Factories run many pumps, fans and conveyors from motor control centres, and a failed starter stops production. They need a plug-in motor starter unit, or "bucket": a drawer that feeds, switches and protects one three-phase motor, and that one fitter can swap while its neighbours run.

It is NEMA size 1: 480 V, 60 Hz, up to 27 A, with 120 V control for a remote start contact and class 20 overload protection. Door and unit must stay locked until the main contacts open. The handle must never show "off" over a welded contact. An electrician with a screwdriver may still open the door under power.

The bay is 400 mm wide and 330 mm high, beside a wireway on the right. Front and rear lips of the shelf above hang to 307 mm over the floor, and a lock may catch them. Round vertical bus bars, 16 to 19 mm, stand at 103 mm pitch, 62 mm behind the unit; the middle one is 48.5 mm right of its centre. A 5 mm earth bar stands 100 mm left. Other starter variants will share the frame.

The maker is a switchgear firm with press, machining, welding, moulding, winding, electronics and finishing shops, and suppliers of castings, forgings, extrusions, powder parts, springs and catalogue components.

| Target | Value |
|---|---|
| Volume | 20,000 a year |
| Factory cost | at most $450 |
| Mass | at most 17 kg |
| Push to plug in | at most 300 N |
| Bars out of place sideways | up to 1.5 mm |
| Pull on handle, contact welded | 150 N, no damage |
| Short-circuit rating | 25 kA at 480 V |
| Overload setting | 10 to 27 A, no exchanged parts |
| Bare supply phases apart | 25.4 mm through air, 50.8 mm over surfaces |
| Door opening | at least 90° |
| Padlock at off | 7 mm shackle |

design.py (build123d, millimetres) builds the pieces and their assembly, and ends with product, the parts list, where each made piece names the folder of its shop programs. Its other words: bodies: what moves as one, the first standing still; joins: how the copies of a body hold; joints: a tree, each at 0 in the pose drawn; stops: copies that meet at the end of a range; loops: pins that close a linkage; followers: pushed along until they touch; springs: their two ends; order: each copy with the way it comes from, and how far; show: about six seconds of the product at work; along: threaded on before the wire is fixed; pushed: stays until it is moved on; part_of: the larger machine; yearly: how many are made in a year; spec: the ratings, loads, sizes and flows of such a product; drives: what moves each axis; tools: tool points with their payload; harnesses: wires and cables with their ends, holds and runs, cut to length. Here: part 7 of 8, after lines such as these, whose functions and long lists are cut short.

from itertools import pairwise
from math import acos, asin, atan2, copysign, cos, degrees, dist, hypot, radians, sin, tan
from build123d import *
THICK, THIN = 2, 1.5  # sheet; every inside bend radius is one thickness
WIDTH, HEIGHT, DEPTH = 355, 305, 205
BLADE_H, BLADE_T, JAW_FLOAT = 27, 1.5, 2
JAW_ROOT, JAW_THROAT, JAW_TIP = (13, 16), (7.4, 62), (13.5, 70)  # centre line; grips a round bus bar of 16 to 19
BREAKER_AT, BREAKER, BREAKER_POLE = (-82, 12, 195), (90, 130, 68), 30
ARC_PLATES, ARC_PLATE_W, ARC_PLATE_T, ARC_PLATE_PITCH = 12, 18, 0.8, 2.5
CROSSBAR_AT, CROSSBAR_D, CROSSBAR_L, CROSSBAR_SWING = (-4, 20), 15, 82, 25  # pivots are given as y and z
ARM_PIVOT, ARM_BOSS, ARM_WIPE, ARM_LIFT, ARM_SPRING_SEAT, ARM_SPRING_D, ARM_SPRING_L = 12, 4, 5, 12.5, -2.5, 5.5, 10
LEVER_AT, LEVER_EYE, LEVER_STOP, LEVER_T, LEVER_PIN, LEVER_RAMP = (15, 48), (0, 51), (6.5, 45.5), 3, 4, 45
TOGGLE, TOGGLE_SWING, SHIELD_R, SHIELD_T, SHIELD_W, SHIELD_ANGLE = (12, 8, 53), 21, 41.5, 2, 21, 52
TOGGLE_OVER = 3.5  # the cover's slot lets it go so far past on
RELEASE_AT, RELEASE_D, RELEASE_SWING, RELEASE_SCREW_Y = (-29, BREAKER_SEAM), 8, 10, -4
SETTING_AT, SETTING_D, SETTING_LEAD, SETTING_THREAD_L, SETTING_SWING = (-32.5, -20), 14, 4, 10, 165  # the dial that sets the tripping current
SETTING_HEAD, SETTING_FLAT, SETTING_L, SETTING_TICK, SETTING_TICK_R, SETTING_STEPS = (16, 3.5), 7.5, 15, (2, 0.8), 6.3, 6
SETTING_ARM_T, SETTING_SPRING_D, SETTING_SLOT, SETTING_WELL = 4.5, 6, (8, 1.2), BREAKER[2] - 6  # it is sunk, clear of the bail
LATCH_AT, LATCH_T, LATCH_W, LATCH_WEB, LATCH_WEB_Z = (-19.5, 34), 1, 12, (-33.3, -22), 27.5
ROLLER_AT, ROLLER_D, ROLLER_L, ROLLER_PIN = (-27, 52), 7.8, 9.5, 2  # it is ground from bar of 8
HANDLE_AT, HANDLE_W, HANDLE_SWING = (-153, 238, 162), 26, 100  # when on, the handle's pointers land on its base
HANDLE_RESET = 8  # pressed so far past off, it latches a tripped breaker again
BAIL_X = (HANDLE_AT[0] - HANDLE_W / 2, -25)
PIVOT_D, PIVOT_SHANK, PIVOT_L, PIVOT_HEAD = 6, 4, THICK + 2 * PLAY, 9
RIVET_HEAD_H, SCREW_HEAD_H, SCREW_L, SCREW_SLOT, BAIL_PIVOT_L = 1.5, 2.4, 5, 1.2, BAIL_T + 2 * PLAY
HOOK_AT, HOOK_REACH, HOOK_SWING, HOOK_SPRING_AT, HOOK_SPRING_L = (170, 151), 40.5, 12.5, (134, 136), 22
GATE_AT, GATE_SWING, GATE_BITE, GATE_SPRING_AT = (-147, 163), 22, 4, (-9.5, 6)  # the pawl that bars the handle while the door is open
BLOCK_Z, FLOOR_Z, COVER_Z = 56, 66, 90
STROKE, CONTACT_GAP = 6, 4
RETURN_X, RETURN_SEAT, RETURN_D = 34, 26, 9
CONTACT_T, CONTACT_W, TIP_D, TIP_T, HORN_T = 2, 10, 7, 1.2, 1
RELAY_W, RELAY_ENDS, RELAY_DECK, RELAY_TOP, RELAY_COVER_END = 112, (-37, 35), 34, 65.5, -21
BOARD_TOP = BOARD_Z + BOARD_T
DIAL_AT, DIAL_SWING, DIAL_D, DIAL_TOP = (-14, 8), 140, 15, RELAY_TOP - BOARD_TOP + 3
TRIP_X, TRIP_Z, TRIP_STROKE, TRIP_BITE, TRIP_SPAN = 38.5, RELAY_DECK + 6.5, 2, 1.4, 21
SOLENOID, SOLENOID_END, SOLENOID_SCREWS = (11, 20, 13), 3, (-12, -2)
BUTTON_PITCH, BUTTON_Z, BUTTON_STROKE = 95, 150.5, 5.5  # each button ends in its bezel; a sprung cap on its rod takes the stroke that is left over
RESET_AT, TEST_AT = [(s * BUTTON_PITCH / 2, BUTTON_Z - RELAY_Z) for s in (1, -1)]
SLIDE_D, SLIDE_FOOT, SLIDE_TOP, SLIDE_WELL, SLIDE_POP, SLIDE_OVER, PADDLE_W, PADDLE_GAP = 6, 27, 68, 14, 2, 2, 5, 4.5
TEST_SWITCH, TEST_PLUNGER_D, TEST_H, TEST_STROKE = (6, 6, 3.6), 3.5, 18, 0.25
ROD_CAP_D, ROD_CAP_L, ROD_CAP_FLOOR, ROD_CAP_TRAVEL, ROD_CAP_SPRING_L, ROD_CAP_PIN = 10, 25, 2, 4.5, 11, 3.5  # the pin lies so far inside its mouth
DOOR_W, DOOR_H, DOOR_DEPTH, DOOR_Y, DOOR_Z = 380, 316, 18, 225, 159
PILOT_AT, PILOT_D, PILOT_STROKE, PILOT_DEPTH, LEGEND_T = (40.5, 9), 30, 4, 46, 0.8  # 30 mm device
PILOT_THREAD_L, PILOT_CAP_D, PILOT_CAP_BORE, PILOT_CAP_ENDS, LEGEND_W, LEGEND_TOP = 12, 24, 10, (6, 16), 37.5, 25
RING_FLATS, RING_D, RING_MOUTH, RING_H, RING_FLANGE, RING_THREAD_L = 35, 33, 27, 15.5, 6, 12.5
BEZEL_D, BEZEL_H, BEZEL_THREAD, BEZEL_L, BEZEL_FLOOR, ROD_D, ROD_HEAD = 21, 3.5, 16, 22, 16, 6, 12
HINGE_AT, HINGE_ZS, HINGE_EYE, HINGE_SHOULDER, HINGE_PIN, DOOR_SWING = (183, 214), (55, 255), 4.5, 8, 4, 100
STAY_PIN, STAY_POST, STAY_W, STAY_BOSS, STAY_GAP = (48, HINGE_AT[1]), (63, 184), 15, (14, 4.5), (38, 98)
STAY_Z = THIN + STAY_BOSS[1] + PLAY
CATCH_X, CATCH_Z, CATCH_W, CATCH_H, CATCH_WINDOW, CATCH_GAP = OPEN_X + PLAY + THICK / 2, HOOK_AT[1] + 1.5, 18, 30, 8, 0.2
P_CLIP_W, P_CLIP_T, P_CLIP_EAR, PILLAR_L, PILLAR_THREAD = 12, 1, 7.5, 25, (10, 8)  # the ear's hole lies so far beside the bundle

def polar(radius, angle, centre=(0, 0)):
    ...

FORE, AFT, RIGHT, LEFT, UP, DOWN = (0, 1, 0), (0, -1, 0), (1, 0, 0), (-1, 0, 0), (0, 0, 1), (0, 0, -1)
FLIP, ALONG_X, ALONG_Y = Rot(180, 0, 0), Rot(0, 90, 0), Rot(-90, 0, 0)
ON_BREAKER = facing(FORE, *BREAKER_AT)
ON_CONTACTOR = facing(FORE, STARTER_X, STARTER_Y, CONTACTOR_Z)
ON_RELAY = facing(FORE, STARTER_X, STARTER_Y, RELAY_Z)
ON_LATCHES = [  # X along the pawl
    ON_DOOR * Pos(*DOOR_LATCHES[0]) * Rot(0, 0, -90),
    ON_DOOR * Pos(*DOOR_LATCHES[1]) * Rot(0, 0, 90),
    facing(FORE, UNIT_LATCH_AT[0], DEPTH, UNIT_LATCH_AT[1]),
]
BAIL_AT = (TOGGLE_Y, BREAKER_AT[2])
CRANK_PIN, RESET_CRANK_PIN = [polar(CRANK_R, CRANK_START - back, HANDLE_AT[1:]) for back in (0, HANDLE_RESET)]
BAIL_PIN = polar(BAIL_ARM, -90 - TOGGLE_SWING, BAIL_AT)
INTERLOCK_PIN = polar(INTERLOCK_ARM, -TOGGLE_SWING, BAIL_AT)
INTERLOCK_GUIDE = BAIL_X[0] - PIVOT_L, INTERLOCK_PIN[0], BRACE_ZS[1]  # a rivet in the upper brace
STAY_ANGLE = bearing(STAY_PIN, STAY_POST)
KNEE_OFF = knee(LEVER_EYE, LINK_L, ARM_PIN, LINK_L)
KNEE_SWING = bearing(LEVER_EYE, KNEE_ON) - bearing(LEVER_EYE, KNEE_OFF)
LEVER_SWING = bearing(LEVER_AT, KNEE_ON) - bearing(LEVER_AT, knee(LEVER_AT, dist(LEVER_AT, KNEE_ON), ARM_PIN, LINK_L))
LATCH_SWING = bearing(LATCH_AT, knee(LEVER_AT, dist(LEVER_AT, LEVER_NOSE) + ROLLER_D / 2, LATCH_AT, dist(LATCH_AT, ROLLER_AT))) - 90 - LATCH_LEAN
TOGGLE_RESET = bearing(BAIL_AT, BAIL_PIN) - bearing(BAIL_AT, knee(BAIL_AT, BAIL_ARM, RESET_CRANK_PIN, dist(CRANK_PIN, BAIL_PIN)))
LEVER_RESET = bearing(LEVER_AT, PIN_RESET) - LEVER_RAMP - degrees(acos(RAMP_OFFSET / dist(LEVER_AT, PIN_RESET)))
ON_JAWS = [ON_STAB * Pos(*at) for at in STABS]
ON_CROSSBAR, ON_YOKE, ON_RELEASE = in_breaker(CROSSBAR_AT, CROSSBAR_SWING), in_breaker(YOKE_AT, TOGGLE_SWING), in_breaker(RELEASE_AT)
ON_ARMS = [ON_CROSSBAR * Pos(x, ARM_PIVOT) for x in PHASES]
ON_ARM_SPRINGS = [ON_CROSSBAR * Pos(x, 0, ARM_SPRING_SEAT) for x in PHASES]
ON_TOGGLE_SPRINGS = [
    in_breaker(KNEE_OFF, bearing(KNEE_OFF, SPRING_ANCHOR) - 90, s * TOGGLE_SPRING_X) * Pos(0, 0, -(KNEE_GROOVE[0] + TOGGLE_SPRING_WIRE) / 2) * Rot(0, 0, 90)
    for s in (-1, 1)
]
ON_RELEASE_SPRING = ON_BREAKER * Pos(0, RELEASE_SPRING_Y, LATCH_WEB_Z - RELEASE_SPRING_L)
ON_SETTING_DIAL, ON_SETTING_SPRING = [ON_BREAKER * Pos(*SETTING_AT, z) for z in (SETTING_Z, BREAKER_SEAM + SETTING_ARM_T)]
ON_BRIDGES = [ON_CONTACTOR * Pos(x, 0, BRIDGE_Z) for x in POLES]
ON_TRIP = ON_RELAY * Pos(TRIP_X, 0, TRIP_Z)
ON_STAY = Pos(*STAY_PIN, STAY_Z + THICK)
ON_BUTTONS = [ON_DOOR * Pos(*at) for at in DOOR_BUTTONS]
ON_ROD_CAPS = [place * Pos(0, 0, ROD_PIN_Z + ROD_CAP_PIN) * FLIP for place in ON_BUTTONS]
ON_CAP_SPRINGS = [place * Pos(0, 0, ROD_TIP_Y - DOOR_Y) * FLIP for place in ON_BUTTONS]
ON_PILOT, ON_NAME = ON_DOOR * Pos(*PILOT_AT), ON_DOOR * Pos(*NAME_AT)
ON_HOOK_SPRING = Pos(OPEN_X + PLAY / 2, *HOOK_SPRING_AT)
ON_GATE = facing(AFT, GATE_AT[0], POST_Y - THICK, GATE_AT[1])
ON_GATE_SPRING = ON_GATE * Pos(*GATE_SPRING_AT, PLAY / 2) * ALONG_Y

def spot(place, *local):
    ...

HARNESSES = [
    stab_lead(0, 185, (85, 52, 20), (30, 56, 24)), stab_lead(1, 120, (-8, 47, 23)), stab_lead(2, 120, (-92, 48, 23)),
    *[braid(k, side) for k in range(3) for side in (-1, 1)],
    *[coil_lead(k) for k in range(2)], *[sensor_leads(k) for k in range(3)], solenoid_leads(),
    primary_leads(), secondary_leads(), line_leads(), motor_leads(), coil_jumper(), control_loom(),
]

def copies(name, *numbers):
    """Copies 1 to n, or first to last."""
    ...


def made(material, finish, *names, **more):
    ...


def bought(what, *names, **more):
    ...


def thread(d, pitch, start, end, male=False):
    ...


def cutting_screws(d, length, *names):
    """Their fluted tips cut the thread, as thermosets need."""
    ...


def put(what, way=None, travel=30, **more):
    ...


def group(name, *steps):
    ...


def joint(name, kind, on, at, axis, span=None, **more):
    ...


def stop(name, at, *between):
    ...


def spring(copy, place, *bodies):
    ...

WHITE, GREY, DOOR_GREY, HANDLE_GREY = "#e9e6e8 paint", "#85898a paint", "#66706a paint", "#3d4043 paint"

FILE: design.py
BLACK, NYLON, ZINC, TIN, YELLOW_ZINC = "#161517 plastic", "#e8e2cc plastic", "zinc steel", "tin", "brass"
STOP_UNIT = "push button 30 mm, one normally closed contact, 120 V 6 A"
SOLENOID_UNIT = "open-frame pull solenoid actuator 12 V 24 W at 5% duty, 2 mm stroke"
TEST_UNIT = "tactile push switch 6 x 6 x 18 for boards, 12 V 50 mA"
POT_UNIT = "rotary potentiometer 9 mm, 10 k, 280 degrees, flatted shaft 6 x 15"
PLUG_UNIT = "pull-apart terminal block 2.5 mm2, 600 V 20 A, two clamps and a plug, for DIN rail"
LATCHES = ["upper latch", "lower latch", "unit latch"]
LATCH_PANELS = ["Door-1", "Door-1", "Top plate-1"]
LATCH_SPRINGS = [*copies("Latch spring", 2), "Unit latch spring-1"]
DOOR_FREE = {"upper latch": 90, "lower latch": 90}
BUTTONS, ROD_CAPS = ["reset button", "test button"], ["reset cap", "test cap"]
BACK_MOUNTS, FLOOR_MOUNTS, SIDE_MOUNTS, DOOR_MOUNTS = [copies("Tie mount", *span) for span in ((1, 5), (6, 8), (9, 11), (12, 13))]
BREAKER_OFF, BREAKER_ON = {"upper links": 0, "latch lever": 0}, {"upper links": KNEE_SWING, "latch lever": 0}
BREAKER_TRIPPED, BREAKER_RESET = {**BREAKER_ON, "latch lever": LEVER_SWING}, {**BREAKER_OFF, "latch lever": -LEVER_RESET}
OFF_CROSSBAR, OFF_YOKE = (0, *polar(1, -CROSSBAR_SWING)), (0, *polar(1, -TOGGLE_SWING))
OUT = DEPTH + 30  # from the back plate to clear of the frame

product = {
    "name": "Motor control center starter bucket, NEMA size 1",
    "yearly": 20000,
    "part_of": "motor control center",
    "pieces": {
        **made("steel DC01", WHITE, "Back plate"),
        **made("steel DC01", GREY, "Side plate", "Top plate", "Bottom plate"),
        **made("steel DC01", "#1d1e1e paint", "Handle post", "Slot collar"),
        **made("steel DC01", DOOR_GREY, "Door", "Door leaf", "Door catch", "Door finger"),
        **made("steel DC01", ZINC, "Brace", "Cradle strut", "Interlock bar", "Door hook", "Handle pawl", "Door stay", "Latch pawl", "Arc horn"),
        **made("steel DC01", ZINC, "Toggle yoke", "Toggle link", "Arc plate", "Arc runner", "Release magnet", "Release armature"),
        **made("structural steel S355", ZINC, "Cradle", "Bail", "Drive link", "Mechanism frame", "Frame leaf"),
        **made("case-hardening steel 16MnCr5", "blackened steel", "Latch lever"),
        **made("stainless steel 304", "stainless steel", "Release latch"),
        **made("mild steel S235", ZINC, "Release core", "Release plunger", "Lever spacer", "Latch spacer"),
        **made("bearing steel 100Cr6", "blackened steel", "Latch roller"),
        **made("sintered steel", "blackened steel", "Link eccentric"),
        **made("free-cutting steel 11SMnPb30", "blackened steel", "Knee pin"),
        **made("aluminium 6061-T6", TIN, "Box lug"),
        **made("steel DC01", "blackened steel", "Starter plate", "Transformer plate"),
        **made("cold-heading steel C10C", ZINC, "Hinge pin", "Button rod"),
        **made("cold-heading steel C10C", ZINC, "Shoulder rivet", set=True),
        **made("bolt steel 23MnB4", ZINC, "Shoulder screw", "Bail screw", threads=[thread(4, 0.7, [0, 0, -0.7], [0, 0, -SCREW_L], True)]),
        **made("aluminium 6061-T6", "aluminium", "Button bezel"),
        **made("aluminium 5052-H32", "#202020 paint", "Legend plate"),
        **made("zinc", HANDLE_GREY, "Handle", "Handle base"),
        **made("zinc", "nickel", "Latch stud"),
        **made("phosphor bronze", "nickel", "Ground clip"),
        **made("phosphor bronze", TIN, "Stab jaw"),
        **made("beryllium copper", TIN, "Fuse clip", flexible=True),  # mill-hardened strip in spring temper
        **made("spring steel", ZINC, "Backup spring"),
        **made("spring steel", "steel", "Hook spring", "Return spring", "Contact spring", "Trip spring", "Reset spring", "Latch spring", "Unit latch spring", "Button spring"),
        **made("spring steel", "steel", "Toggle spring", "Arm spring", "Release spring", "Setting spring", "Reset cap spring", "Test cap spring"),
        **made("BMC", "#232426 plastic", "Breaker base", "Breaker toggle"),
        **made("BMC", "#232426 plastic", "Breaker cover", threads=[thread(SETTING_D, SETTING_LEAD, *[[*SETTING_AT, SETTING_WELL - z] for z in (0, SETTING_THREAD_L)])]),
        **made("BMC", "#8a3a2a plastic", "Release shaft", "Arc chute"),
        **made("SMC", "#8a3a2a plastic", "Crossbar"),
        **made("PC V0", BLACK, "Back sheet"),
        **made("BMC", BLACK, "Stab cap", "Stab base", "Contactor base", "Contact block", "Arc cover"),
        **made("PBT-GF30 V0", "#2b2c2e plastic", "Relay case", "Relay cover", "Fuse block"),
        **made("PBT-GF30 V0", "#d9d3bf plastic", "Contact carrier", "Coil bobbin", "Transformer bobbin", "Trip bar", "Current dial", "Rod cap"),
        **made("PBT-GF30 V0", "#c0281e plastic", "Reset slide"),
        **made("PBT-GF30 V0", "#c0281e plastic", "Setting dial", threads=[thread(SETTING_D, SETTING_LEAD, [0, 0, 0], [0, 0, -SETTING_L], True)]),
        **made("ABS", "#e4e4dc plastic", "Name plate", "Name card", "Unit tag"),
        **made("rubber NBR", "black rubber", "Core pad"),
        **made("electrical steel M400-50A", "steel", "Magnet core", "Armature", "E core", "I core"),
        **made("grain-oriented electrical steel", "steel", "Sensor core"),
        # Each winding is drawn as the solid that its turns and tapes fill
        **made("copper winding", "copper", "Coil winding", "Sensor winding", "Primary winding", "Secondary winding", "Release coil"),
        **made("copper ETP", "copper", "Shading ring", "Contact bridge", "Contact arm"),
        **made("copper ETP", "silver", "Fixed contact", "Line strap", "Load strap"),
        **made("copper ETP", TIN, "Relay strap"),
        **made("silver contact AgSnO2", "silver", "Contact tip"),
        **made("silver contact AgW50", "silver", "Breaker tip"),  # silver-tungsten, for fault arcs
        **made("brass C260", "silver", "Trip bridge", "Trip contact"),
        **made("brass C260", TIN, "Coil tab"),
        **made("FR4", "green plastic", "Relay board"),
        **bought(STOP_UNIT, "Stop button body", finish=BLACK, material="PA6", grams=90, threads=[thread(PILOT_D, 1.5, [0, 0, 0], [0, 0, PILOT_THREAD_L], True)]),
        **bought(STOP_UNIT, "Stop button cap", finish="#c9c79c plastic", material="PA6", grams=5),
        **bought("ring nut M30x1.5 for 30 mm devices", "Ring nut", finish="aluminium", material="aluminium", grams=9,
                 threads=[thread(PILOT_D, 1.5, [0, 0, 0], [0, 0, RING_THREAD_L])]),
        **bought(SOLENOID_UNIT, "Trip solenoid", finish=ZINC, material="steel", grams=14,
                 threads=[thread(3, 0.5, [0, y - SOLENOID_END, -6.5], [0, y - SOLENOID_END, -2.7]) for y in SOLENOID_SCREWS]),
        **bought(SOLENOID_UNIT, "Trip plunger", finish="steel", material="steel", grams=2),
        **bought(TEST_UNIT, "Test switch", "Test plunger", finish=BLACK, material="PA6", grams=0.5),
        **bought(POT_UNIT, "Potentiometer", "Potentiometer shaft", finish="#2a4f9a plastic", material="PA6", grams=1),
        **bought("fuse 10x38, 0.5 A 600 V, time delay", "Primary fuse", finish="#e8e4d8 plastic", material="ceramic", grams=8),
        **bought("fuse 10x38, 0.8 A 250 V, time delay", "Secondary fuse", finish="#e8e4d8 plastic", material="ceramic", grams=8),
        **bought("DIN rail 35 x 7.5, 112 long", "DIN rail", finish=ZINC, material="steel", grams=38),
        **bought("terminal block 10 mm2, 600 V 50 A, for DIN rail", "Power terminal", finish="#8d9092 plastic", material="PA6", grams=18),
        **bought("earth terminal block 10 mm2, for DIN rail", "Earth terminal", finish="#4f9a3a plastic", material="PA6", grams=28),
        **bought(PLUG_UNIT, "Control terminal", "Control plug", finish="#d8d6cc plastic", material="PA6", grams=6),
        **bought("end clamp for DIN rail", "End stop", finish="#8d9092 plastic", material="PA6", grams=8),
        **bought("ring cable lug M3 for 16-14 AWG", "Control lug", finish=TIN, material="copper", grams=1),
        **bought("ring cable lug M4 for 16-14 AWG", "Auxiliary lug", "Tap lug", "Door earth lug", finish=TIN, material="copper", grams=1),
        **bought("ring cable lug M5 for 16-14 AWG", "Bonding lug", finish=TIN, material="copper", grams=1),
        **bought("ring cable lug M4 for 8 AWG", "Ring lug", finish=TIN, material="copper", grams=3),
        **bought("ring cable lug M5 for 8 AWG", "Earth lug", finish=TIN, material="copper", grams=3),
        **bought("push-on receptacle terminal 6.3 x 0.8, crimped", "Coil receptacle", finish=TIN, material="brass", grams=1),
        **bought("push-on receptacle terminal 4.8 x 0.5, crimped", "Fuse receptacle", finish=TIN, material="brass", grams=0.7),
        **bought("conical washer DIN 6796, 4", "Conical washer", "Magnet washer", finish=ZINC, material="steel", grams=0.4),
        **bought("conical washer DIN 6796, 5", "Earth washer", finish=ZINC, material="steel", grams=0.7),
        **bought("self-adhesive cable tie mount 19 x 19", "Tie mount", finish=NYLON, material="PA6", grams=1),
        **bought("bolt-on cable tie mount for M4 with tie 12.7, 1110 N", "Lead tie mount", "Floor tie mount", finish=NYLON, material="PA6", grams=4),
        **bought("heat-shrink sleeve 9/3, 600 V, 125 C, 30 long", "Strap sleeve", finish=BLACK, material="HDPE", grams=0.3),  # cross-linked
        **bought("insulating sleeve 10 x 0.4, 600 V, 155 C, cut to length", "Core sleeve", finish=NYLON, material="PET", grams=0.2),
        **bought("polyester insulating tape 17 x 0.06, 130 C, five layers", "Winding wrap", finish="#d9b92e plastic", material="PET", grams=1.4, flexible=True),
        **bought("P-clip 11 for M4, 12 wide, vinyl-coated steel", "Motor lead clip", finish=BLACK, material="steel", grams=5),
        **bought("P-clip 8 for M4, 12 wide, vinyl-coated steel", "Loop clip", finish=BLACK, material="steel", grams=4),
        **bought("hexagon spacer M4x25, male and female", "Clip pillar", finish=ZINC, material="steel", grams=8,
                 threads=[thread(4, 0.7, [0, 0, 0], [0, 0, PILLAR_THREAD[0]]), thread(4, 0.7, [0, 0, PILLAR_L], [0, 0, PILLAR_L + PILLAR_THREAD[1]], True)]),
        **bought("self-adhesive edge guard for 2 mm sheet", "Edge guard", finish=BLACK, material="PVC", grams=1),
        **bought("weld stud M4x10", "Earth stud", "Mount stud", finish="copper", material="mild steel S235", grams=1, threads=[thread(4, 0.7, [0, 0, 1], [0, 0, 10], True)]),
        **bought("ISO7045 M5x10", "Brace screw", "Cradle screw", "Starter screw", "Transformer screw", finish=YELLOW_ZINC),
        **bought("ISO7045 M5x12", "Handle screw", finish=YELLOW_ZINC),
        **bought("ISO4762 M5x16", "Strut screw", finish=YELLOW_ZINC),
        **bought("ISO4762 M5x10", "Eccentric screw", finish=YELLOW_ZINC),
        **bought("ISO7045 M4x12", "Magnet screw"),
        **bought("ISO7045 M3x8", "Strap screw"),
        **bought("ISO4762 M4x10", "Well screw", finish=YELLOW_ZINC),
        **bought("ISO7045 M4x8", "Side screw", "Post screw", "Hinge screw", "Ground screw", "Relay screw", "Pawl screw"),
        **bought("ISO7045 M4x10", "Terminal screw"),
        **bought("ISO4762 M4x50", "Breaker screw"),
        **bought("ISO7045 M4x45", "Core screw"),
        **bought("ISO7045 M3x6", "Solenoid screw", "Control screw", "Mechanism screw"),
        **bought("ISO4026 M6x8", "Lug screw"),
        **bought("ISO4026 M5x30", "Earth screw", finish=YELLOW_ZINC),
        **bought("ISO4032 M5", "Bonding nut", finish=YELLOW_ZINC),
        **cutting_screws(4.2, 13, "Contactor screw"),
        **cutting_screws(4.2, 19, "Stab screw"),
        **cutting_screws(4.2, 50, "Arc cover screw"),
        **cutting_screws(2.9, 8, "Release screw"),
        **cutting_screws(2.9, 9.5, "Contact screw", "Breaker cover screw"),
        **bought("TAPPING 2.9x6.5", "Clip screw"),
        **bought("TAPPING 2.9x9.5", "Bobbin screw", "Board screw", "Trip contact screw"),
        **bought("TAPPING 2.9x13", "Relay cover screw"),
        **bought("TAPPING 2.2x6.5", "Name screw", finish=YELLOW_ZINC),
        **bought("ISO4032 M4", "Terminal nut", "Rail nut", "Earth nut", "Stay nut", "Mount nut"),
        **bought("ISO4035 M16x1", "Bezel nut"),
        **bought("CLINCH M4", "Clinch nut"),
        **bought("STANDOFF M4x10", "Breaker standoff"),
        **bought("STANDOFF M4x20", "Core standoff"),
        **bought("STUD M4x8", "Rail stud"),
        **bought("RIVET 4x3", "Stab rivet"),
        **bought("ISO2338 6x26", "Handle pin"),
        **bought("ISO2338 4x40", "Reset pin"),
        **bought("ISO2338 4x32", "Lever pin"),
        **bought("ISO2338 3x32", "Latch pin"),
        **bought("hardened dowel pin ISO 8734 2x12", "Roller pin", finish="steel", material="bearing steel 100Cr6"),
        **bought("coiled pin ISO 8751 3x10", "Arm pin", finish="blackened steel", material="spring steel"),
        **bought("ISO2338 3x8", "Link pin"),
        **bought("coiled pin ISO 8751 3x24", "Armature pin", finish="blackened steel", material="spring steel"),
        **bought("coiled pin ISO 8750 1.5x8", "Trip pin", finish="blackened steel", material="spring steel"),
        **bought("coiled pin ISO 8750 1.5x10", "Cap pin", finish="blackened steel", material="spring steel"),
        **bought("single-wave spring washer 6.4 x 12 x 0.25, 1.2 high", "Wave washer", finish="blackened steel", material="spring steel", flexible=True),
        **bought("spring lock washer DIN 7980 4", "Lock washer", finish=YELLOW_ZINC, material="spring steel"),
        **bought("spring lock washer DIN 7980 3", "Mechanism washer", finish=ZINC, material="spring steel"),
        **bought("serrated lock washer DIN 6798 A 4", "Frame washer", finish=ZINC, material="spring steel"),
        **bought("serrated lock washer DIN 6798 A 5", "Mounting washer", finish=YELLOW_ZINC, material="spring steel"),
        **bought("DIN6799 3.2", "Hinge clip"),
        **bought("DIN6799 5", "Rod clip"),
    },
    "bodies": {
        "frame": ["Back plate-1"],
        **{f"stab {k}": [f"Stab jaw-{k}", f"Backup spring-{k}", f"Stab rivet-{k}"] for k in (1, 2, 3)},
        "handle": ["Handle-1", "Bail screw-3"],
        "link": ["Drive link-1"],
        "bail": ["Bail-1", "Link eccentric-1", "Mounting washer-15", "Eccentric screw-1", "Shoulder screw-1"],
        "toggle": ["Breaker toggle-1", "Toggle yoke-1", "Reset pin-1"],
        "latch lever": ["Latch lever-1", "Link pin-2"],
        "upper links": [*copies("Toggle link", 2), "Link pin-1"],
        "lower links": [*copies("Toggle link", 3, 4), "Knee pin-1"],
        "crossbar": ["Crossbar-1", *copies("Arm pin", 3)],
        **{f"arm {k}": [f"Contact arm-{k}", f"Breaker tip-{3 + k}"] for k in (1, 2, 3)},
        "release": ["Release shaft-1", *copies("Release armature", 3), *copies("Release plunger", 3), *copies("Release screw", 3)],
        "release latch": ["Release latch-1", "Roller pin-1"],
        "latch roller": ["Latch roller-1"],
        "interlock": ["Interlock bar-1"],
        "door hook": ["Door hook-1"],
        "handle pawl": ["Handle pawl-1"],
        "setting dial": ["Setting dial-1"],
        "contactor": ["Contact carrier-1", "Armature-1", "Armature pin-1"],
        **{f"bridge {k}": [f"Contact bridge-{k}", f"Contact tip-{8 + k}", f"Contact tip-{12 + k}"] for k in (1, 2, 3, 4)},
        "trip": ["Trip bar-1", "Trip plunger-1", "Trip pin-1", "Trip bridge-1"],
        "reset slide": ["Reset slide-1"],
        "test plunger": ["Test plunger-1"],
        "dial": ["Current dial-1", "Potentiometer shaft-1"],
        "door": [
            "Door-1", *copies("Door leaf", 3), "Hinge pin-3", "Hinge clip-3", "Door catch-1", "Door finger-1", *copies("Button bezel", 2), *copies("Bezel nut", 2),
            "Stop button body-1", "Legend plate-1", "Ring nut-1", "Name plate-1", "Name card-1", *copies("Name screw", 2), "Unit tag-1",
            "Earth stud-1", "Door earth lug-1", "Conical washer-12", "Earth nut-1", *DOOR_MOUNTS, "Mount stud-7", "Loop clip-2", "Frame washer-25", "Mount nut-7",
        ],
        "stay": ["Door stay-1"],
        **{name: [f"Latch stud-{k}", coil, f"Latch pawl-{k}", f"Pawl screw-{k}"] for k, (name, coil) in enumerate(zip(LATCHES, LATCH_SPRINGS), 1)},
        **{name: [f"Button rod-{k}", f"Rod clip-{k}", f"Cap pin-{k}"] for k, name in enumerate(BUTTONS, 1)},
        **{name: [f"Rod cap-{k}"] for k, name in enumerate(ROD_CAPS, 1)},
        "stop button": ["Stop button cap-1"],
    },
    "joins": [
        ["Clinch nut-1", "Ground clip-1", "press"],
        *[[copy, "Cradle-1", "press"] for copy in copies("Breaker standoff", 4)],
        *[[copy, "Transformer plate-1", "press"] for copy in copies("Core standoff", 4)],
        *[[copy, "Bottom plate-1", "press"] for copy in copies("Rail stud", 2)],
        ["Handle pin-1", "Handle base-1", "press"],
        ["Bail screw-3", "Handle-1", "glue"],  # thread lock
        *[[f"Shoulder screw-{k}", f"{name}-1", "glue"] for k, name in enumerate(("Bail", "Stay nut"), 1)],  # likewise
        *[[copy, "Cradle-1", "glue"] for copy in copies("Bail screw", 2)],  # likewise
        ["Cradle strut-1", "Cradle-1", "weld"],  # this and the next are spot welds
        *[[copy, "Handle post-1", "weld"] for copy in copies("Slot collar", 2)],
        ["Back sheet-1", "Breaker base-1", "glue"],  # self-adhesive
        ["Shoulder rivet-1", "Brace-2", "stake"],
        *[[copy, "Handle post-1", "stake"] for copy in (*copies("Shoulder rivet", 2, 3), "Shoulder rivet-6")],
        *[[copy, "Mechanism frame-1", "stake"] for copy in copies("Shoulder rivet", 4, 5)],
        ["Lever pin-1", "Mechanism frame-1", "press"],
        ["Latch pin-1", "Mechanism frame-1", "press"],
        ["Roller pin-1", "Release latch-1", "press"],
        ["Reset pin-1", "Toggle yoke-1", "press"],
        ["Breaker toggle-1", "Toggle yoke-1", "press"],
        ["Link pin-2", "Latch lever-1", "press"],
        *[["Link pin-1", copy, "press"] for copy in copies("Toggle link", 2)],
        *[["Knee pin-1", copy, "press"] for copy in copies("Toggle link", 3, 4)],
        *[[copy, "Crossbar-1", "press"] for copy in copies("Arm pin", 3)],
        # All contact tips are silver brazed between electrodes, not soft soldered
        *[[f"Breaker tip-{first + k}", f"{name}-{k}", "solder"] for first, name in ((0, "Line strap"), (3, "Contact arm")) for k in (1, 2, 3)],
        *[[f"Release coil-{k}", f"Load strap-{k}", "solder"] for k in (1, 2, 3)],  # likewise, before sleeve and lug go on
        *[[f"Release plunger-{k}", f"Release armature-{k}", "weld"] for k in (1, 2, 3)],
        *[[f"Release {name}-{k}", f"Core sleeve-{k}", "glue"] for name in ("core", "coil") for k in (1, 2, 3)],  # varnish
        *[[copy, "Magnet core-1", "glue"] for copy in copies("Shading ring", 2)],  # epoxy
        *[["Coil bobbin-1", copy, "overmould"] for copy in copies("Coil tab", 2)],
        *[[f"Coil receptacle-{k}", f"Coil tab-{k}", "press"] for k in (1, 2)],  # sprung contacts that pull off by hand
        *[[f"Fuse receptacle-{k}", f"Fuse clip-{k}", "press"] for k in range(1, 7)],  # likewise
        ["Armature pin-1", "Contact carrier-1", "press"],
        *[[f"Contact tip-{k}", f"Fixed contact-{k}", "solder"] for k in range(1, 9)],  # these and the next are silver brazed
        *[[f"Contact tip-{first + k}", f"Contact bridge-{k}", "solder"] for first in (8, 12) for k in (1, 2, 3, 4)],
        ["Coil winding-1", "Coil bobbin-1", "glue"],  # this and the next windings are wound on and varnished
        *[[f"{name} winding-1", "Transformer bobbin-1", "glue"] for name in ("Primary", "Secondary")],
        *[[f"Winding wrap-{k}", f"{name} winding-1", "glue"] for k, name in enumerate(("Primary", "Secondary"), 1)],
        ["I core-1", "E core-1", "weld"],  # pressed together, and TIG welded across the stack at both outer legs before varnishing
        *[[f"Sensor winding-{k}", other, "glue"] for k in (1, 2, 3) for other in (f"Sensor core-{k}", "Relay case-1")],
        *[[f"Strap sleeve-{k}", f"Relay strap-{k}", "press"] for k in (1, 2, 3)],  # shrunk on by heat
        ["Trip pin-1", "Trip plunger-1", "press"],
        ["Trip bridge-1", "Trip bar-1", "press"],
        *[[f"Cap pin-{k}", f"Button rod-{k}", "press"] for k in (1, 2)],
        ["Current dial-1", "Potentiometer shaft-1", "press"],
        ["Test switch-1", "Relay board-1", "solder"],
        ["Potentiometer-1", "Relay board-1", "solder"],
        *[[copy, f"Fuse clip-{2 * k + end}", "clamp"] for k, copy in enumerate(["Secondary fuse-1", *copies("Primary fuse", 2)]) for end in (1, 2)],
        *[[copy, "DIN rail-1", "snap"] for copy in (*copies("Power terminal", 3), "Earth terminal-1", *copies("Control terminal", 4), *copies("End stop", 2))],
        *[[copy, "Door-1", "weld"] for copy in (*copies("Door leaf", 3), "Door catch-1", "Door finger-1", "Earth stud-1", "Mount stud-7")],  # spot welds and stud welds
        *[[copy, "Door-1", "glue"] for copy in ("Name card-1", "Unit tag-1", *DOOR_MOUNTS)],  # these and the next are self-adhesive
        *[[copy, "Side plate-1", "glue"] for copy in (*SIDE_MOUNTS, "Edge guard-1")],
        *[[copy, "Back plate-1", "glue"] for copy in BACK_MOUNTS],
        *[[copy, "Bottom plate-1", "glue"] for copy in FLOOR_MOUNTS],
        *[[copy, "Back plate-1", "weld"] for copy in copies("Mount stud", 3)],  # stud welds, which leave the far side unmarked
        *[[copy, "Bottom plate-1", "weld"] for copy in copies("Mount stud", 4, 5)],
        ["Mount stud-6", "Side plate-1", "weld"],
        *[[f"Control plug-{k}", f"Control terminal-{k}", "press"] for k in (1, 2, 3, 4)],  # plugged in, and pulled by hand
    ],

    "joints": [
        joint("handle", "hinge", "frame", HANDLE_AT, RIGHT, [-HANDLE_RESET, HANDLE_SWING], after=BREAKER_RESET, holds_by=["Wave washer-1", "Handle-1"]),
        joint("link", "hinge", "handle", (BAIL_X[0] - 1, *CRANK_PIN), RIGHT),
        joint("bail", "hinge", "frame", (BREAKER_AT[0], *BAIL_AT), RIGHT),
        joint("toggle", "hinge", "frame", (BREAKER_AT[0], *BAIL_AT), RIGHT, [-TOGGLE_RESET, 2 * TOGGLE_SWING + TOGGLE_OVER]),
        joint("release latch", "hinge", "frame", spot(ON_BREAKER, 0, *LATCH_AT), LEFT, [0, LATCH_SWING + 1.5]),
        joint("latch roller", "hinge", "release latch", spot(ON_BREAKER, 0, *ROLLER_AT), LEFT),
        joint("release", "hinge", "frame", spot(ON_RELEASE, 0, 0, 0), LEFT, [0, RELEASE_SWING], after={"release latch": LATCH_SWING}),
        joint("latch lever", "hinge", "frame", spot(ON_BREAKER, 0, *LEVER_AT), RIGHT, [-LEVER_RESET, LEVER_SWING],
              after={"handle": HANDLE_SWING, "upper links": KNEE_SWING, "release latch": LATCH_SWING}),
        joint("upper links", "hinge", "latch lever", spot(ON_BREAKER, 0, *LEVER_EYE), LEFT, [0, KNEE_SWING], after={"handle": HANDLE_SWING, "latch lever": 0}),
        joint("lower links", "hinge", "upper links", spot(ON_BREAKER, 0, *KNEE_OFF), LEFT),
        joint("crossbar", "hinge", "frame", spot(ON_CROSSBAR, 0, 0, 0), RIGHT),
        *[joint(f"arm {k}", "hinge", "crossbar", spot(place, 0, 0, 0), LEFT, [0, ARM_LIFT]) for k, place in enumerate(ON_ARMS, 1)],
        joint("interlock", "hinge", "bail", (BAIL_X[0] - 1, *INTERLOCK_PIN), RIGHT),
        joint("door hook", "hinge", "frame", (CATCH_X, *HOOK_AT), LEFT, [-2, HOOK_SWING]),
        joint("handle pawl", "hinge", "frame", spot(ON_GATE, 0, 0, PIVOT_L / 2), AFT, [0, GATE_SWING]),
        joint("setting dial", "screw", "frame", spot(ON_SETTING_DIAL, 0, 0, -SETTING_L / 2), AFT, [-SETTING_SWING, SETTING_SWING], pitch=SETTING_LEAD),
        joint("contactor", "slide", "frame", spot(ON_CONTACTOR, 0, 0, BLOCK_Z), AFT, [0, STROKE]),
        *[joint(f"bridge {k}", "slide", "contactor", spot(place, 0, 0, 0), FORE, [0, STROKE - CONTACT_GAP]) for k, place in enumerate(ON_BRIDGES, 1)],
        joint("trip", "slide", "frame", spot(ON_TRIP, 0, 0, 0), DOWN, [0, TRIP_STROKE]),
        joint("reset slide", "slide", "frame", spot(ON_RELAY, *RESET_AT, RELAY_DECK), FORE, [-SLIDE_OVER, SLIDE_POP], after={"trip": TRIP_STROKE}),
        joint("test plunger", "slide", "frame", spot(ON_RELAY, *TEST_AT, BOARD_TOP), AFT, [0, TEST_STROKE]),
        joint("dial", "hinge", "frame", spot(ON_RELAY, *DIAL_AT, BOARD_TOP), FORE, [-DIAL_SWING, DIAL_SWING], holds_by=["Potentiometer shaft-1", "Potentiometer-1"]),
        joint("door", "hinge", "frame", (*HINGE_AT, DOOR_Z), DOWN, [0, DOOR_SWING], after=DOOR_FREE),
        joint("stay", "hinge", "door", spot(ON_STAY, 0, 0, 0), UP),
        *[joint(name, "hinge", on, spot(place, 0, 0, 0), axis, [0, 90], holds_by=[coil, panel])
          for name, place, on, coil, panel, axis in zip(LATCHES, ON_LATCHES, ("door", "door", "frame"), LATCH_SPRINGS, LATCH_PANELS, (AFT, FORE, FORE))],
        joint("reset button", "slide", "door", spot(ON_BUTTONS[0], 0, 0, 0), AFT, [0, BUTTON_STROKE]),
        joint("test button", "slide", "door", spot(ON_BUTTONS[1], 0, 0, 0), AFT, [0, BUTTON_STROKE], after={"test plunger": TEST_STROKE}),
        *[joint(name, "slide", on, spot(place, 0, 0, ROD_CAP_PIN), FORE, [0, ROD_CAP_TRAVEL]) for name, on, place in zip(ROD_CAPS, BUTTONS, ON_ROD_CAPS)],
        joint("stop button", "slide", "door", spot(ON_PILOT, 0, 0, 0), AFT, [0, PILOT_STROKE]),
        *[joint(f"stab {k}", "slide", "frame", spot(place, 0, 0, JAW_ROOT[1]), UP, [0, JAW_FLOAT], holds_by="load") for k, place in enumerate(ON_JAWS, 1)],
    ],
    "loops": [
        {"between": ["link", "bail"], "at": (BAIL_X[0] - 1, *BAIL_PIN), "axis": RIGHT},
        {"between": ["lower links", "crossbar"], "at": spot(ON_ARMS[1], 0, 0, 0), "axis": RIGHT},
        {"between": ["interlock", "frame"], "type": "slot", "at": (BAIL_X[0] - 1, *INTERLOCK_GUIDE[1:]), "axis": RIGHT, "along": UP},
        {"between": ["stay", "frame"], "type": "slot", "at": (*STAY_POST, STAY_Z + THICK / 2), "axis": UP, "along": (*polar(1, STAY_ANGLE), 0)},
    ],
    "followers": [
        {"joint": "toggle", "between": ["Breaker toggle-1", "Bail-1"], "pushed": True},
        *[{"joint": f"arm {k}", "between": [f"Breaker tip-{3 + k}", f"Breaker tip-{k}"], "toward": -1} for k in (1, 2, 3)],
        {"joint": "door hook", "between": ["Door hook-1", "Bail-1"], "toward": 1},
        {"joint": "handle pawl", "between": ["Handle pawl-1", "Door finger-1"], "toward": 1},
        *[{"joint": f"bridge {k}", "between": [f"Contact tip-{8 + k}", f"Contact tip-{k}"], "toward": -1} for k in (1, 2, 3, 4)],
        {"joint": "reset cap", "between": ["Rod cap-1", "Reset slide-1"], "toward": -1},
        {"joint": "test cap", "between": ["Rod cap-2", "Test plunger-1"], "toward": -1},
    ],
    "stops": [
        *[stop("handle", at, "Handle-1", "Handle base-1") for at in (-HANDLE_RESET, HANDLE_SWING)],
        stop("door hook", HOOK_SWING, "Door hook-1", "Shoulder rivet-3"),
        stop("handle pawl", GATE_SWING, "Handle pawl-1", "Drive link-1"),
        stop("setting dial", SETTING_SWING, "Setting dial-1", "Breaker cover-1"),
        stop("upper links", 0, "Crossbar-1", "Breaker base-1"),
        stop("upper links", KNEE_SWING, "Toggle link-1", "Link pin-2"),
        stop("latch lever", LEVER_SWING, "Crossbar-1", "Breaker base-1"),
        *[stop(f"arm {k}", 0, f"Contact arm-{k}", "Crossbar-1") for k in (1, 2, 3)],
        stop("release latch", 0, "Latch roller-1", "Latch lever-1"),
        stop("release", 0, "Release shaft-1", "Breaker base-1"),
        stop("release", RELEASE_SWING, "Release armature-2", "Release magnet-2"),
        stop("contactor", 0, "Contact carrier-1", "Contact block-1"),
        stop("contactor", STROKE, "Armature-1", "Magnet core-1"),
        *[stop(f"bridge {k}", 0, f"Contact bridge-{k}", "Contact carrier-1") for k in (1, 2, 3, 4)],
        stop("trip", 0, "Trip bridge-1", "Trip contact-1"),
        stop("trip", TRIP_STROKE, "Trip plunger-1", "Trip solenoid-1"),
        stop("reset slide", -SLIDE_OVER, "Reset slide-1", "Relay case-1"),
        stop("reset slide", SLIDE_POP, "Reset slide-1", "Relay cover-1"),
        stop("door", DOOR_SWING, "Door stay-1", "Shoulder screw-2"),
        *[stop(name, at, f"Latch stud-{k}", LATCH_PANELS[k - 1]) for k, name in enumerate(LATCHES, 1) for at in (0, 90)],
        *[stop(name, 0, f"Rod clip-{k}", f"Button bezel-{k}") for k, name in enumerate(BUTTONS, 1)],
        *[stop(name, BUTTON_STROKE, f"Button rod-{k}", f"Button bezel-{k}") for k, name in enumerate(BUTTONS, 1)],
        *[stop(name, 0, f"Rod cap-{k}", f"Cap pin-{k}") for k, name in enumerate(ROD_CAPS, 1)],
        *[stop(f"stab {k}", at, f"Stab jaw-{k}", "Stab cap-1") for k in (1, 2, 3) for at in (0, JAW_FLOAT)],
    ],
    "springs": [
        *[spring(f"Toggle spring-{k}", place, "lower links", "toggle") for k, place in enumerate(ON_TOGGLE_SPRINGS, 1)],
        *[spring(f"Arm spring-{k}", place, "crossbar", f"arm {k}") for k, place in enumerate(ON_ARM_SPRINGS, 1)],
        spring("Release spring-1", ON_RELEASE_SPRING, "frame", "release latch"),
        spring("Hook spring-1", ON_HOOK_SPRING, "frame", "door hook"),
        spring("Hook spring-2", ON_GATE_SPRING, "handle pawl", "frame"),
        spring("Setting spring-1", ON_SETTING_SPRING, "release", "setting dial"),
        *[spring(f"Return spring-{k}", ON_CONTACTOR * Pos(s * RETURN_X, 0, RETURN_SEAT), "frame", "contactor") for k, s in ((1, -1), (2, 1))],
        *[spring(f"Contact spring-{k}", place * Pos(0, 0, CONTACT_T), f"bridge {k}", "contactor") for k, place in enumerate(ON_BRIDGES, 1)],
        spring("Trip spring-1", ON_TRIP * Pos(0, SOLENOID_END) * ALONG_Y, "frame", "trip"),
        spring("Reset spring-1", ON_RELAY * Pos(*RESET_AT, SLIDE_WELL), "frame", "reset slide"),
        *[spring(f"Button spring-{k}", ON_BUTTONS[k - 1] * Pos(0, 0, -BEZEL_FLOOR), "door", name) for k, name in enumerate(BUTTONS, 1)],
        *[spring(f"{name.capitalize()} spring-1", place, on, name) for name, on, place in zip(ROD_CAPS, BUTTONS, ON_CAP_SPRINGS)],
    ],
    "drives": [  # pull with the gap open, and sealed; at inrush the transformer leaves the contactor's coil 97 V
        {"joint": "contactor", "by": ["Magnet core-1", "Armature-1"], "rated": 13, "peak": 120, "speed": 300, "brake": False},
        {"joint": "trip", "by": ["Trip solenoid-1", "Trip plunger-1"], "rated": 3.3, "peak": 6, "speed": 300, "brake": False},
    ],
    "tools": [],  # it carries no work or tool
    # Supplies: 480 V, three-phase, 27 A from the cabinet's bus by the stabs; 120 V, 0.6 A from the control transformer;
    #   12 V, 12 to 36 mA for the relay board from its three current sensors.
    # Motor, 8 AWG, 27 A: stabs, L1 to L3, breaker, 1L1 to 1L3, contactor, relay straps, T1 to T3, power terminals.
    # A pole of the breaker: box lug, line strap, two tips, contact arm, two braids of 5 mm2, release coil, load strap, box lug.
    # Transformer, 0.16 A: taps of 14 AWG from the contactor's line ends 1L1 and 1L2, fuses F1 and F2 of 0.5 A, leads H1 and H2 of 16 AWG.
    # Contactor coil, 16 AWG: X1, fuse F3 of 0.8 A, terminal 1, stop button, terminal 2, a remote start contact beside the auxiliary pole 13-14,
    #   terminal 3, A1; A2, trip contacts 95 and 96, terminal X2, X2.
    # Relay board, 28 AWG: two leads from each sensor to J1, J2 and J3, two from J4 to the trip solenoid; the test switch and potentiometer are soldered in.
    # Earth: ground clip, back plate, earth screw; from there to the earth terminal (8 AWG), to X2 and to the door's stud (14 AWG).
    # The motor's cable and the remote contact's wires belong to the cabinet, and end in the terminals' front clamps and plugs.
    "harnesses": HARNESSES,
    "order": [
        put("Back plate-1"), *[put(copies(name, 3), FORE) for name in ("Mount stud", "Lead tie mount", "Mount nut")], put(BACK_MOUNTS, FORE),
        *[put(copy, FORE) for copy in ("Earth screw-1", "Mounting washer-14", "Bonding nut-3")],
        group("ground clip", put("Ground clip-1"), put("Clinch nut-1", path=[[0, -1.5, 0], [0, 0, 25]])),
        put("@ground clip", AFT), put("Frame washer-17", FORE), put("Ground screw-1", FORE),
        *[group(f"stab {k}", put(f"Stab jaw-{k}"), put(f"Backup spring-{k}", DOWN), put(f"Stab rivet-{k}", FORE)) for k in (1, 2, 3)],
        group("stab housing", put("Stab cap-1"), *[put(f"@stab {k}", FORE, 80) for k in (1, 2, 3)], put("Stab base-1", FORE, 40), put(copies("Stab screw", 2), FORE, 45)),
        put("@stab housing", AFT), put(copies("Lock washer", 2), AFT, 50), put(copies("Well screw", 2), AFT, 50),

        *[group(f"line end {k}", put(f"Line strap-{k}"), put(f"Breaker tip-{k}", FORE), put(f"Box lug-{k}", UP), put(f"Lug screw-{k}", FORE)) for k in (1, 2, 3)],
        *[group(
            f"load end {k}", put(f"Load strap-{k}"), put(f"Release coil-{k}", FORE), put(f"Release magnet-{k}", DOWN), put(f"Core sleeve-{k}", FORE),
            put(f"Release core-{k}", FORE), put(f"Box lug-{3 + k}", DOWN), put(f"Lug screw-{3 + k}", FORE),
        ) for k in (1, 2, 3)],  # strap, coil and braids are brazed together first
        *[group(f"plunger {k}", put(f"Release armature-{k}"), put(f"Release plunger-{k}", AFT)) for k in (1, 2, 3)],
        group("release", put("Release shaft-1"), *[put(f"@plunger {k}", FORE) for k in (1, 2, 3)], put(copies("Release screw", 3), FORE)),
        group("release latch", put("Release latch-1"), put("Latch roller-1", FORE), put("Roller pin-1", RIGHT)),
        *[group(f"arm {k}", put(f"Contact arm-{k}"), put(f"Breaker tip-{3 + k}", AFT)) for k in (1, 2, 3)],
        *[group(f"chute {k}", put(f"Arc chute-{k}"), put(copies("Arc plate", ARC_PLATES * (k - 1) + 1, ARC_PLATES * k), DOWN)) for k in (1, 2, 3)],
        group(
            "links", put("Latch lever-1"), put(copies("Link pin", 2), RIGHT), put("Toggle link-1", RIGHT), put("Toggle link-2", LEFT),
            put("Knee pin-1", RIGHT), put("Toggle link-3", RIGHT), put("Toggle link-4", LEFT),
        ),
        group(
            "crossbar", put("Crossbar-1"), put(copies("Arm spring", 3), OFF_CROSSBAR), *[put(f"@arm {k}", OFF_CROSSBAR) for k in (1, 2, 3)],
            put("@links", OFF_CROSSBAR), put("Arm pin-2", path=[[16, 0, 0], [0, 0, 40]]), put("Arm pin-1", RIGHT), put("Arm pin-3", LEFT),
        ),
        group(
            "mechanism", put("Mechanism frame-1"), put("@crossbar", DOWN, 60), put(copies("Lever spacer", 2), UP), put("Lever pin-1", RIGHT, 40),
            put("@release latch", DOWN), put(copies("Latch spacer", 2), DOWN), put("Latch pin-1", RIGHT, 40),
            put("Toggle yoke-1", FORE, 40), put("Shoulder rivet-4", path=[[7, 0, 0], [0, 40, 0]]), put("Shoulder rivet-5", path=[[-7, 0, 0], [0, 40, 0]]),
            put("Reset pin-1", RIGHT, 45), put(copies("Toggle spring", 2), in_place="threaded"),  # stretched and hooked in
        ),
        # The braids are brazed to the arms in a jig outside the case, and the works go into the base as one
        group("works", put("@mechanism"), put("@release", DOWN), *[put(f"@load end {k}", AFT) for k in (1, 2, 3)]),
        group(
            "breaker", put("Breaker base-1"), *[put(f"@line end {k}", FORE, 40) for k in (1, 2, 3)], put(copies("Arc runner", 3), FORE, 40),
            *[put(f"@chute {k}", FORE, 40) for k in (1, 2, 3)], put("Release spring-1", FORE), put("@works", FORE, 45),
            put([*copies("Mechanism washer", 6), *copies("Magnet washer", 3)], AFT),
            put([*copies("Mechanism screw", 3), *copies("Strap screw", 3), *copies("Magnet screw", 3)], AFT), put("Back sheet-1", AFT), put("Breaker toggle-1", OFF_YOKE),
            put("Breaker cover-1", FORE, 75), put(copies("Breaker cover screw", 4), FORE, 45), put("Setting spring-1", FORE, 45), put("Setting dial-1", FORE),
        ),
        group("cradle", put("Cradle-1"), put("Cradle strut-1", LEFT), put(copies("Breaker standoff", 4), AFT)),
        put("@cradle", FORE), put(copies("Mounting washer", 3, 5), FORE, 90), put(copies("Cradle screw", 3), FORE, 90),
        put("@breaker", FORE, 90), put(copies("Lock washer", 3, 6), FORE, 90), put(copies("Breaker screw", 4), FORE, 90),
        put("Bail-1", OFF_YOKE, 70), put("Bail screw-1", LEFT), put("Bail screw-2", RIGHT),

        group("magnet", put("Magnet core-1"), put(copies("Shading ring", 2), FORE)),
        group("coil", put(copies("Coil tab", 2)), put("Coil bobbin-1", DOWN), put("Coil winding-1", in_place="wound")),  # the bobbin is moulded on
        group("carrier", put("Contact carrier-1"), put("Armature-1", AFT), put("Armature pin-1", UP)),
        *[group(f"contact {k}", put(f"Fixed contact-{k}"), put(f"Contact tip-{k}", FORE)) for k in range(1, 9)],
        *[group(f"bridge {k}", put(f"Contact bridge-{k}"), put([f"Contact tip-{8 + k}", f"Contact tip-{12 + k}"], AFT)) for k in (1, 2, 3, 4)],
        group(
            "contact block", put("Contact block-1"), put(copies("Terminal nut", 8), FORE), *[put(f"@contact {k}", FORE) for k in range(1, 9)],
            put("@carrier", AFT, 45), *[put(f"@bridge {k}", path=[[0, 6, 0], [0, 0, 70]]) for k in (1, 2, 3, 4)], put(copies("Contact spring", 4), UP, 55),
            put(copies("Arc horn", 8), FORE), put(copies("Contact screw", 8), FORE, 35),
        ),
        group(
            "contactor", put("Contactor base-1"), put("Core pad-1", FORE, 60), put("@magnet", FORE, 60), put("@coil", FORE, 60),
            put(copies("Bobbin screw", 2), FORE, 60), put(copies("Return spring", 2), FORE, 40), put("@contact block", FORE),
            put("Arc cover-1", FORE), put(copies("Arc cover screw", 2), FORE, 60), put("Starter plate-1", AFT), put(copies("Contactor screw", 4), AFT),
        ),
        put("@contactor", FORE, 110), put(copies("Mounting washer", 6, 9), FORE, 110), put(copies("Starter screw", 4), FORE, 110),

        *[group(f"strap {k}", put(f"Relay strap-{k}"), put(f"Strap sleeve-{k}", DOWN, 60)) for k in (1, 2, 3)],
        *[group(f"sensor {k}", put(f"Sensor core-{k}"), put(f"Sensor winding-{k}", in_place="wound"), put(f"@strap {k}", UP, 55)) for k in (1, 2, 3)],
        group("trip", put(["Trip solenoid-1", "Trip plunger-1"]), put("Trip spring-1", UP), put("Trip bar-1", UP), put("Trip pin-1", FORE), put("Trip bridge-1", UP)),
        group(
            "board", put("Relay board-1"), put(["Test switch-1", "Test plunger-1"], FORE), put(["Potentiometer-1", "Potentiometer shaft-1"], FORE),
        ),
        group(
            "relay", put("Relay case-1"), put(copies("Terminal nut", 9, 11), FORE), *[put(f"@sensor {k}", FORE, 40) for k in (1, 2, 3)],
            put(copies("Trip contact", 2), FORE), put(copies("Trip contact screw", 2), FORE), put("Reset spring-1", FORE, 40), put("Reset slide-1", FORE),
            put("@trip", path=[[0, 0, -TRIP_STROKE], [0, 45, 0]]), put(copies("Solenoid screw", 2), AFT, 45), put("@board", FORE), put(copies("Board screw", 3), FORE, 35),
            put("Relay cover-1", FORE, 45), put(copies("Relay cover screw", 2), AFT, 50), put("Current dial-1", FORE),
        ),
        put("@relay", FORE, 110), put(copies("Frame washer", 18, 19), FORE, 110), put(copies("Relay screw", 2), FORE, 110),
        put(copies("Conical washer", 9, 11), FORE, 40), put(copies("Terminal screw", 9, 11), FORE, 40),

        group("transformer plate", put("Transformer plate-1"), put(copies("Core standoff", 4), AFT)),
        put("@transformer plate", FORE), put(copies("Mounting washer", 10, 11), FORE), put(copies("Transformer screw", 2), FORE),
        group(
            "transformer", put("Transformer bobbin-1"), put("Primary winding-1", in_place="wound"), put("Secondary winding-1", in_place="wound"),
            put(copies("Winding wrap", 2), in_place="wound"), put("E core-1", DOWN, 50), put("I core-1", UP),
        ),
        group("fuse block", put("Fuse block-1"), put(copies("Fuse clip", 6), FORE), put(copies("Clip screw", 6), FORE)),
        put("@transformer", FORE, 110), put("@fuse block", FORE, 60), put(copies("Core screw", 4), FORE, 100),
        put(copies("Fuse receptacle", 6)[1::2], DOWN), put(copies("Fuse receptacle", 6)[::2], UP), put(["Secondary fuse-1", *copies("Primary fuse", 2)], FORE),
        *[put(copy, FORE, 110) for copy in ("Earth lug-1", "Bonding nut-1", *copies("Bonding lug", 2), "Earth washer-1", "Bonding nut-2")],
        put([*copies("Ring lug", 6), *copies("Auxiliary lug", 2)], FORE, 70), put([*copies("Tap lug", 2), "Auxiliary lug-3"], FORE, 70),
        put(copies("Conical washer", 8), FORE, 70), put(copies("Terminal screw", 8), FORE, 70),
        put(copies("Control lug", 2), FORE, 70), put(copies("Control screw", 2), FORE, 70), put(copies("Coil receptacle", 2), UP, 20),
        group("upper brace", put("Brace-2"), put("Interlock bar-1", RIGHT), put("Shoulder rivet-1", RIGHT)),
        put("Brace-1", FORE), put("@upper brace", LEFT), put(copies("Mounting washer", 2), FORE, OUT), put(copies("Brace screw", 2), FORE, OUT),
        put("Shoulder screw-1", LEFT),

        group(
            "bottom", put("Bottom plate-1"), put(copies("Mount stud", 4, 5), UP), put([*FLOOR_MOUNTS, "Floor tie mount-1"], UP), put(["Mount nut-4", "Clip pillar-1"], UP),
            put(copies("Rail stud", 2), DOWN), put("DIN rail-1", UP), put(copies("Rail nut", 2), UP),
            *[put(copy, UP) for copy in (*copies("Power terminal", 3), "Earth terminal-1")],
            *[put([f"Control terminal-{k}", f"Control plug-{k}"], UP) for k in (1, 2, 3, 4)], put(copies("End stop", 2), UP),
            put("Door stay-1", UP), put("Shoulder screw-2", UP), put("Stay nut-1", DOWN),
        ),
        group(
            "side", put("Side plate-1"), put("Mount stud-6", LEFT), put("Clip pillar-2", LEFT),
            put(copies("Frame leaf", 2), FORE), put(copies("Frame washer", 13, 16), FORE), put(copies("Hinge screw", 4), FORE),
            put([*SIDE_MOUNTS, "Edge guard-1"], LEFT),
        ),
        put("@bottom", FORE, OUT), put("@side", FORE, OUT), put(copies("Frame washer", 3), RIGHT), put(copies("Side screw", 3), RIGHT),
        *[put(copy, UP) for copy in ("Motor lead clip-1", "Frame washer-23", "Mount nut-5")], *[put(copy, LEFT) for copy in ("Loop clip-1", "Frame washer-24", "Mount nut-6")],
        group(
            "top", put("Top plate-1"), put("Latch stud-3", FORE, 40), put("Unit latch spring-1", AFT, 40), put("Latch pawl-3", AFT),
            put("Frame washer-22", AFT), put("Pawl screw-3", AFT),
        ),
        put("@top", UP, 40), put(copies("Frame washer", 4, 6), RIGHT), put(copies("Side screw", 4, 6), RIGHT),
        group(
            "post", put("Handle post-1"), *[put(copy, FORE) for copy in copies("Slot collar", 2)],
            put("Door hook-1", RIGHT), put(copies("Shoulder rivet", 2, 3), RIGHT), put("Hook spring-1", RIGHT),
            put("Handle pawl-1", AFT, 80), put("Shoulder rivet-6", AFT, 80), put("Hook spring-2", AFT, 80),
            put("Handle base-1", FORE), put("Mounting washer-12", AFT), put("Handle screw-1", AFT),
            put("Wave washer-1", RIGHT), put("Wave washer-2", LEFT), put("Handle-1", FORE, 90), put("Handle pin-1", RIGHT, 35),
        ),
        put("@post", FORE, 130), put("Mounting washer-13", AFT), put("Strut screw-1", AFT),
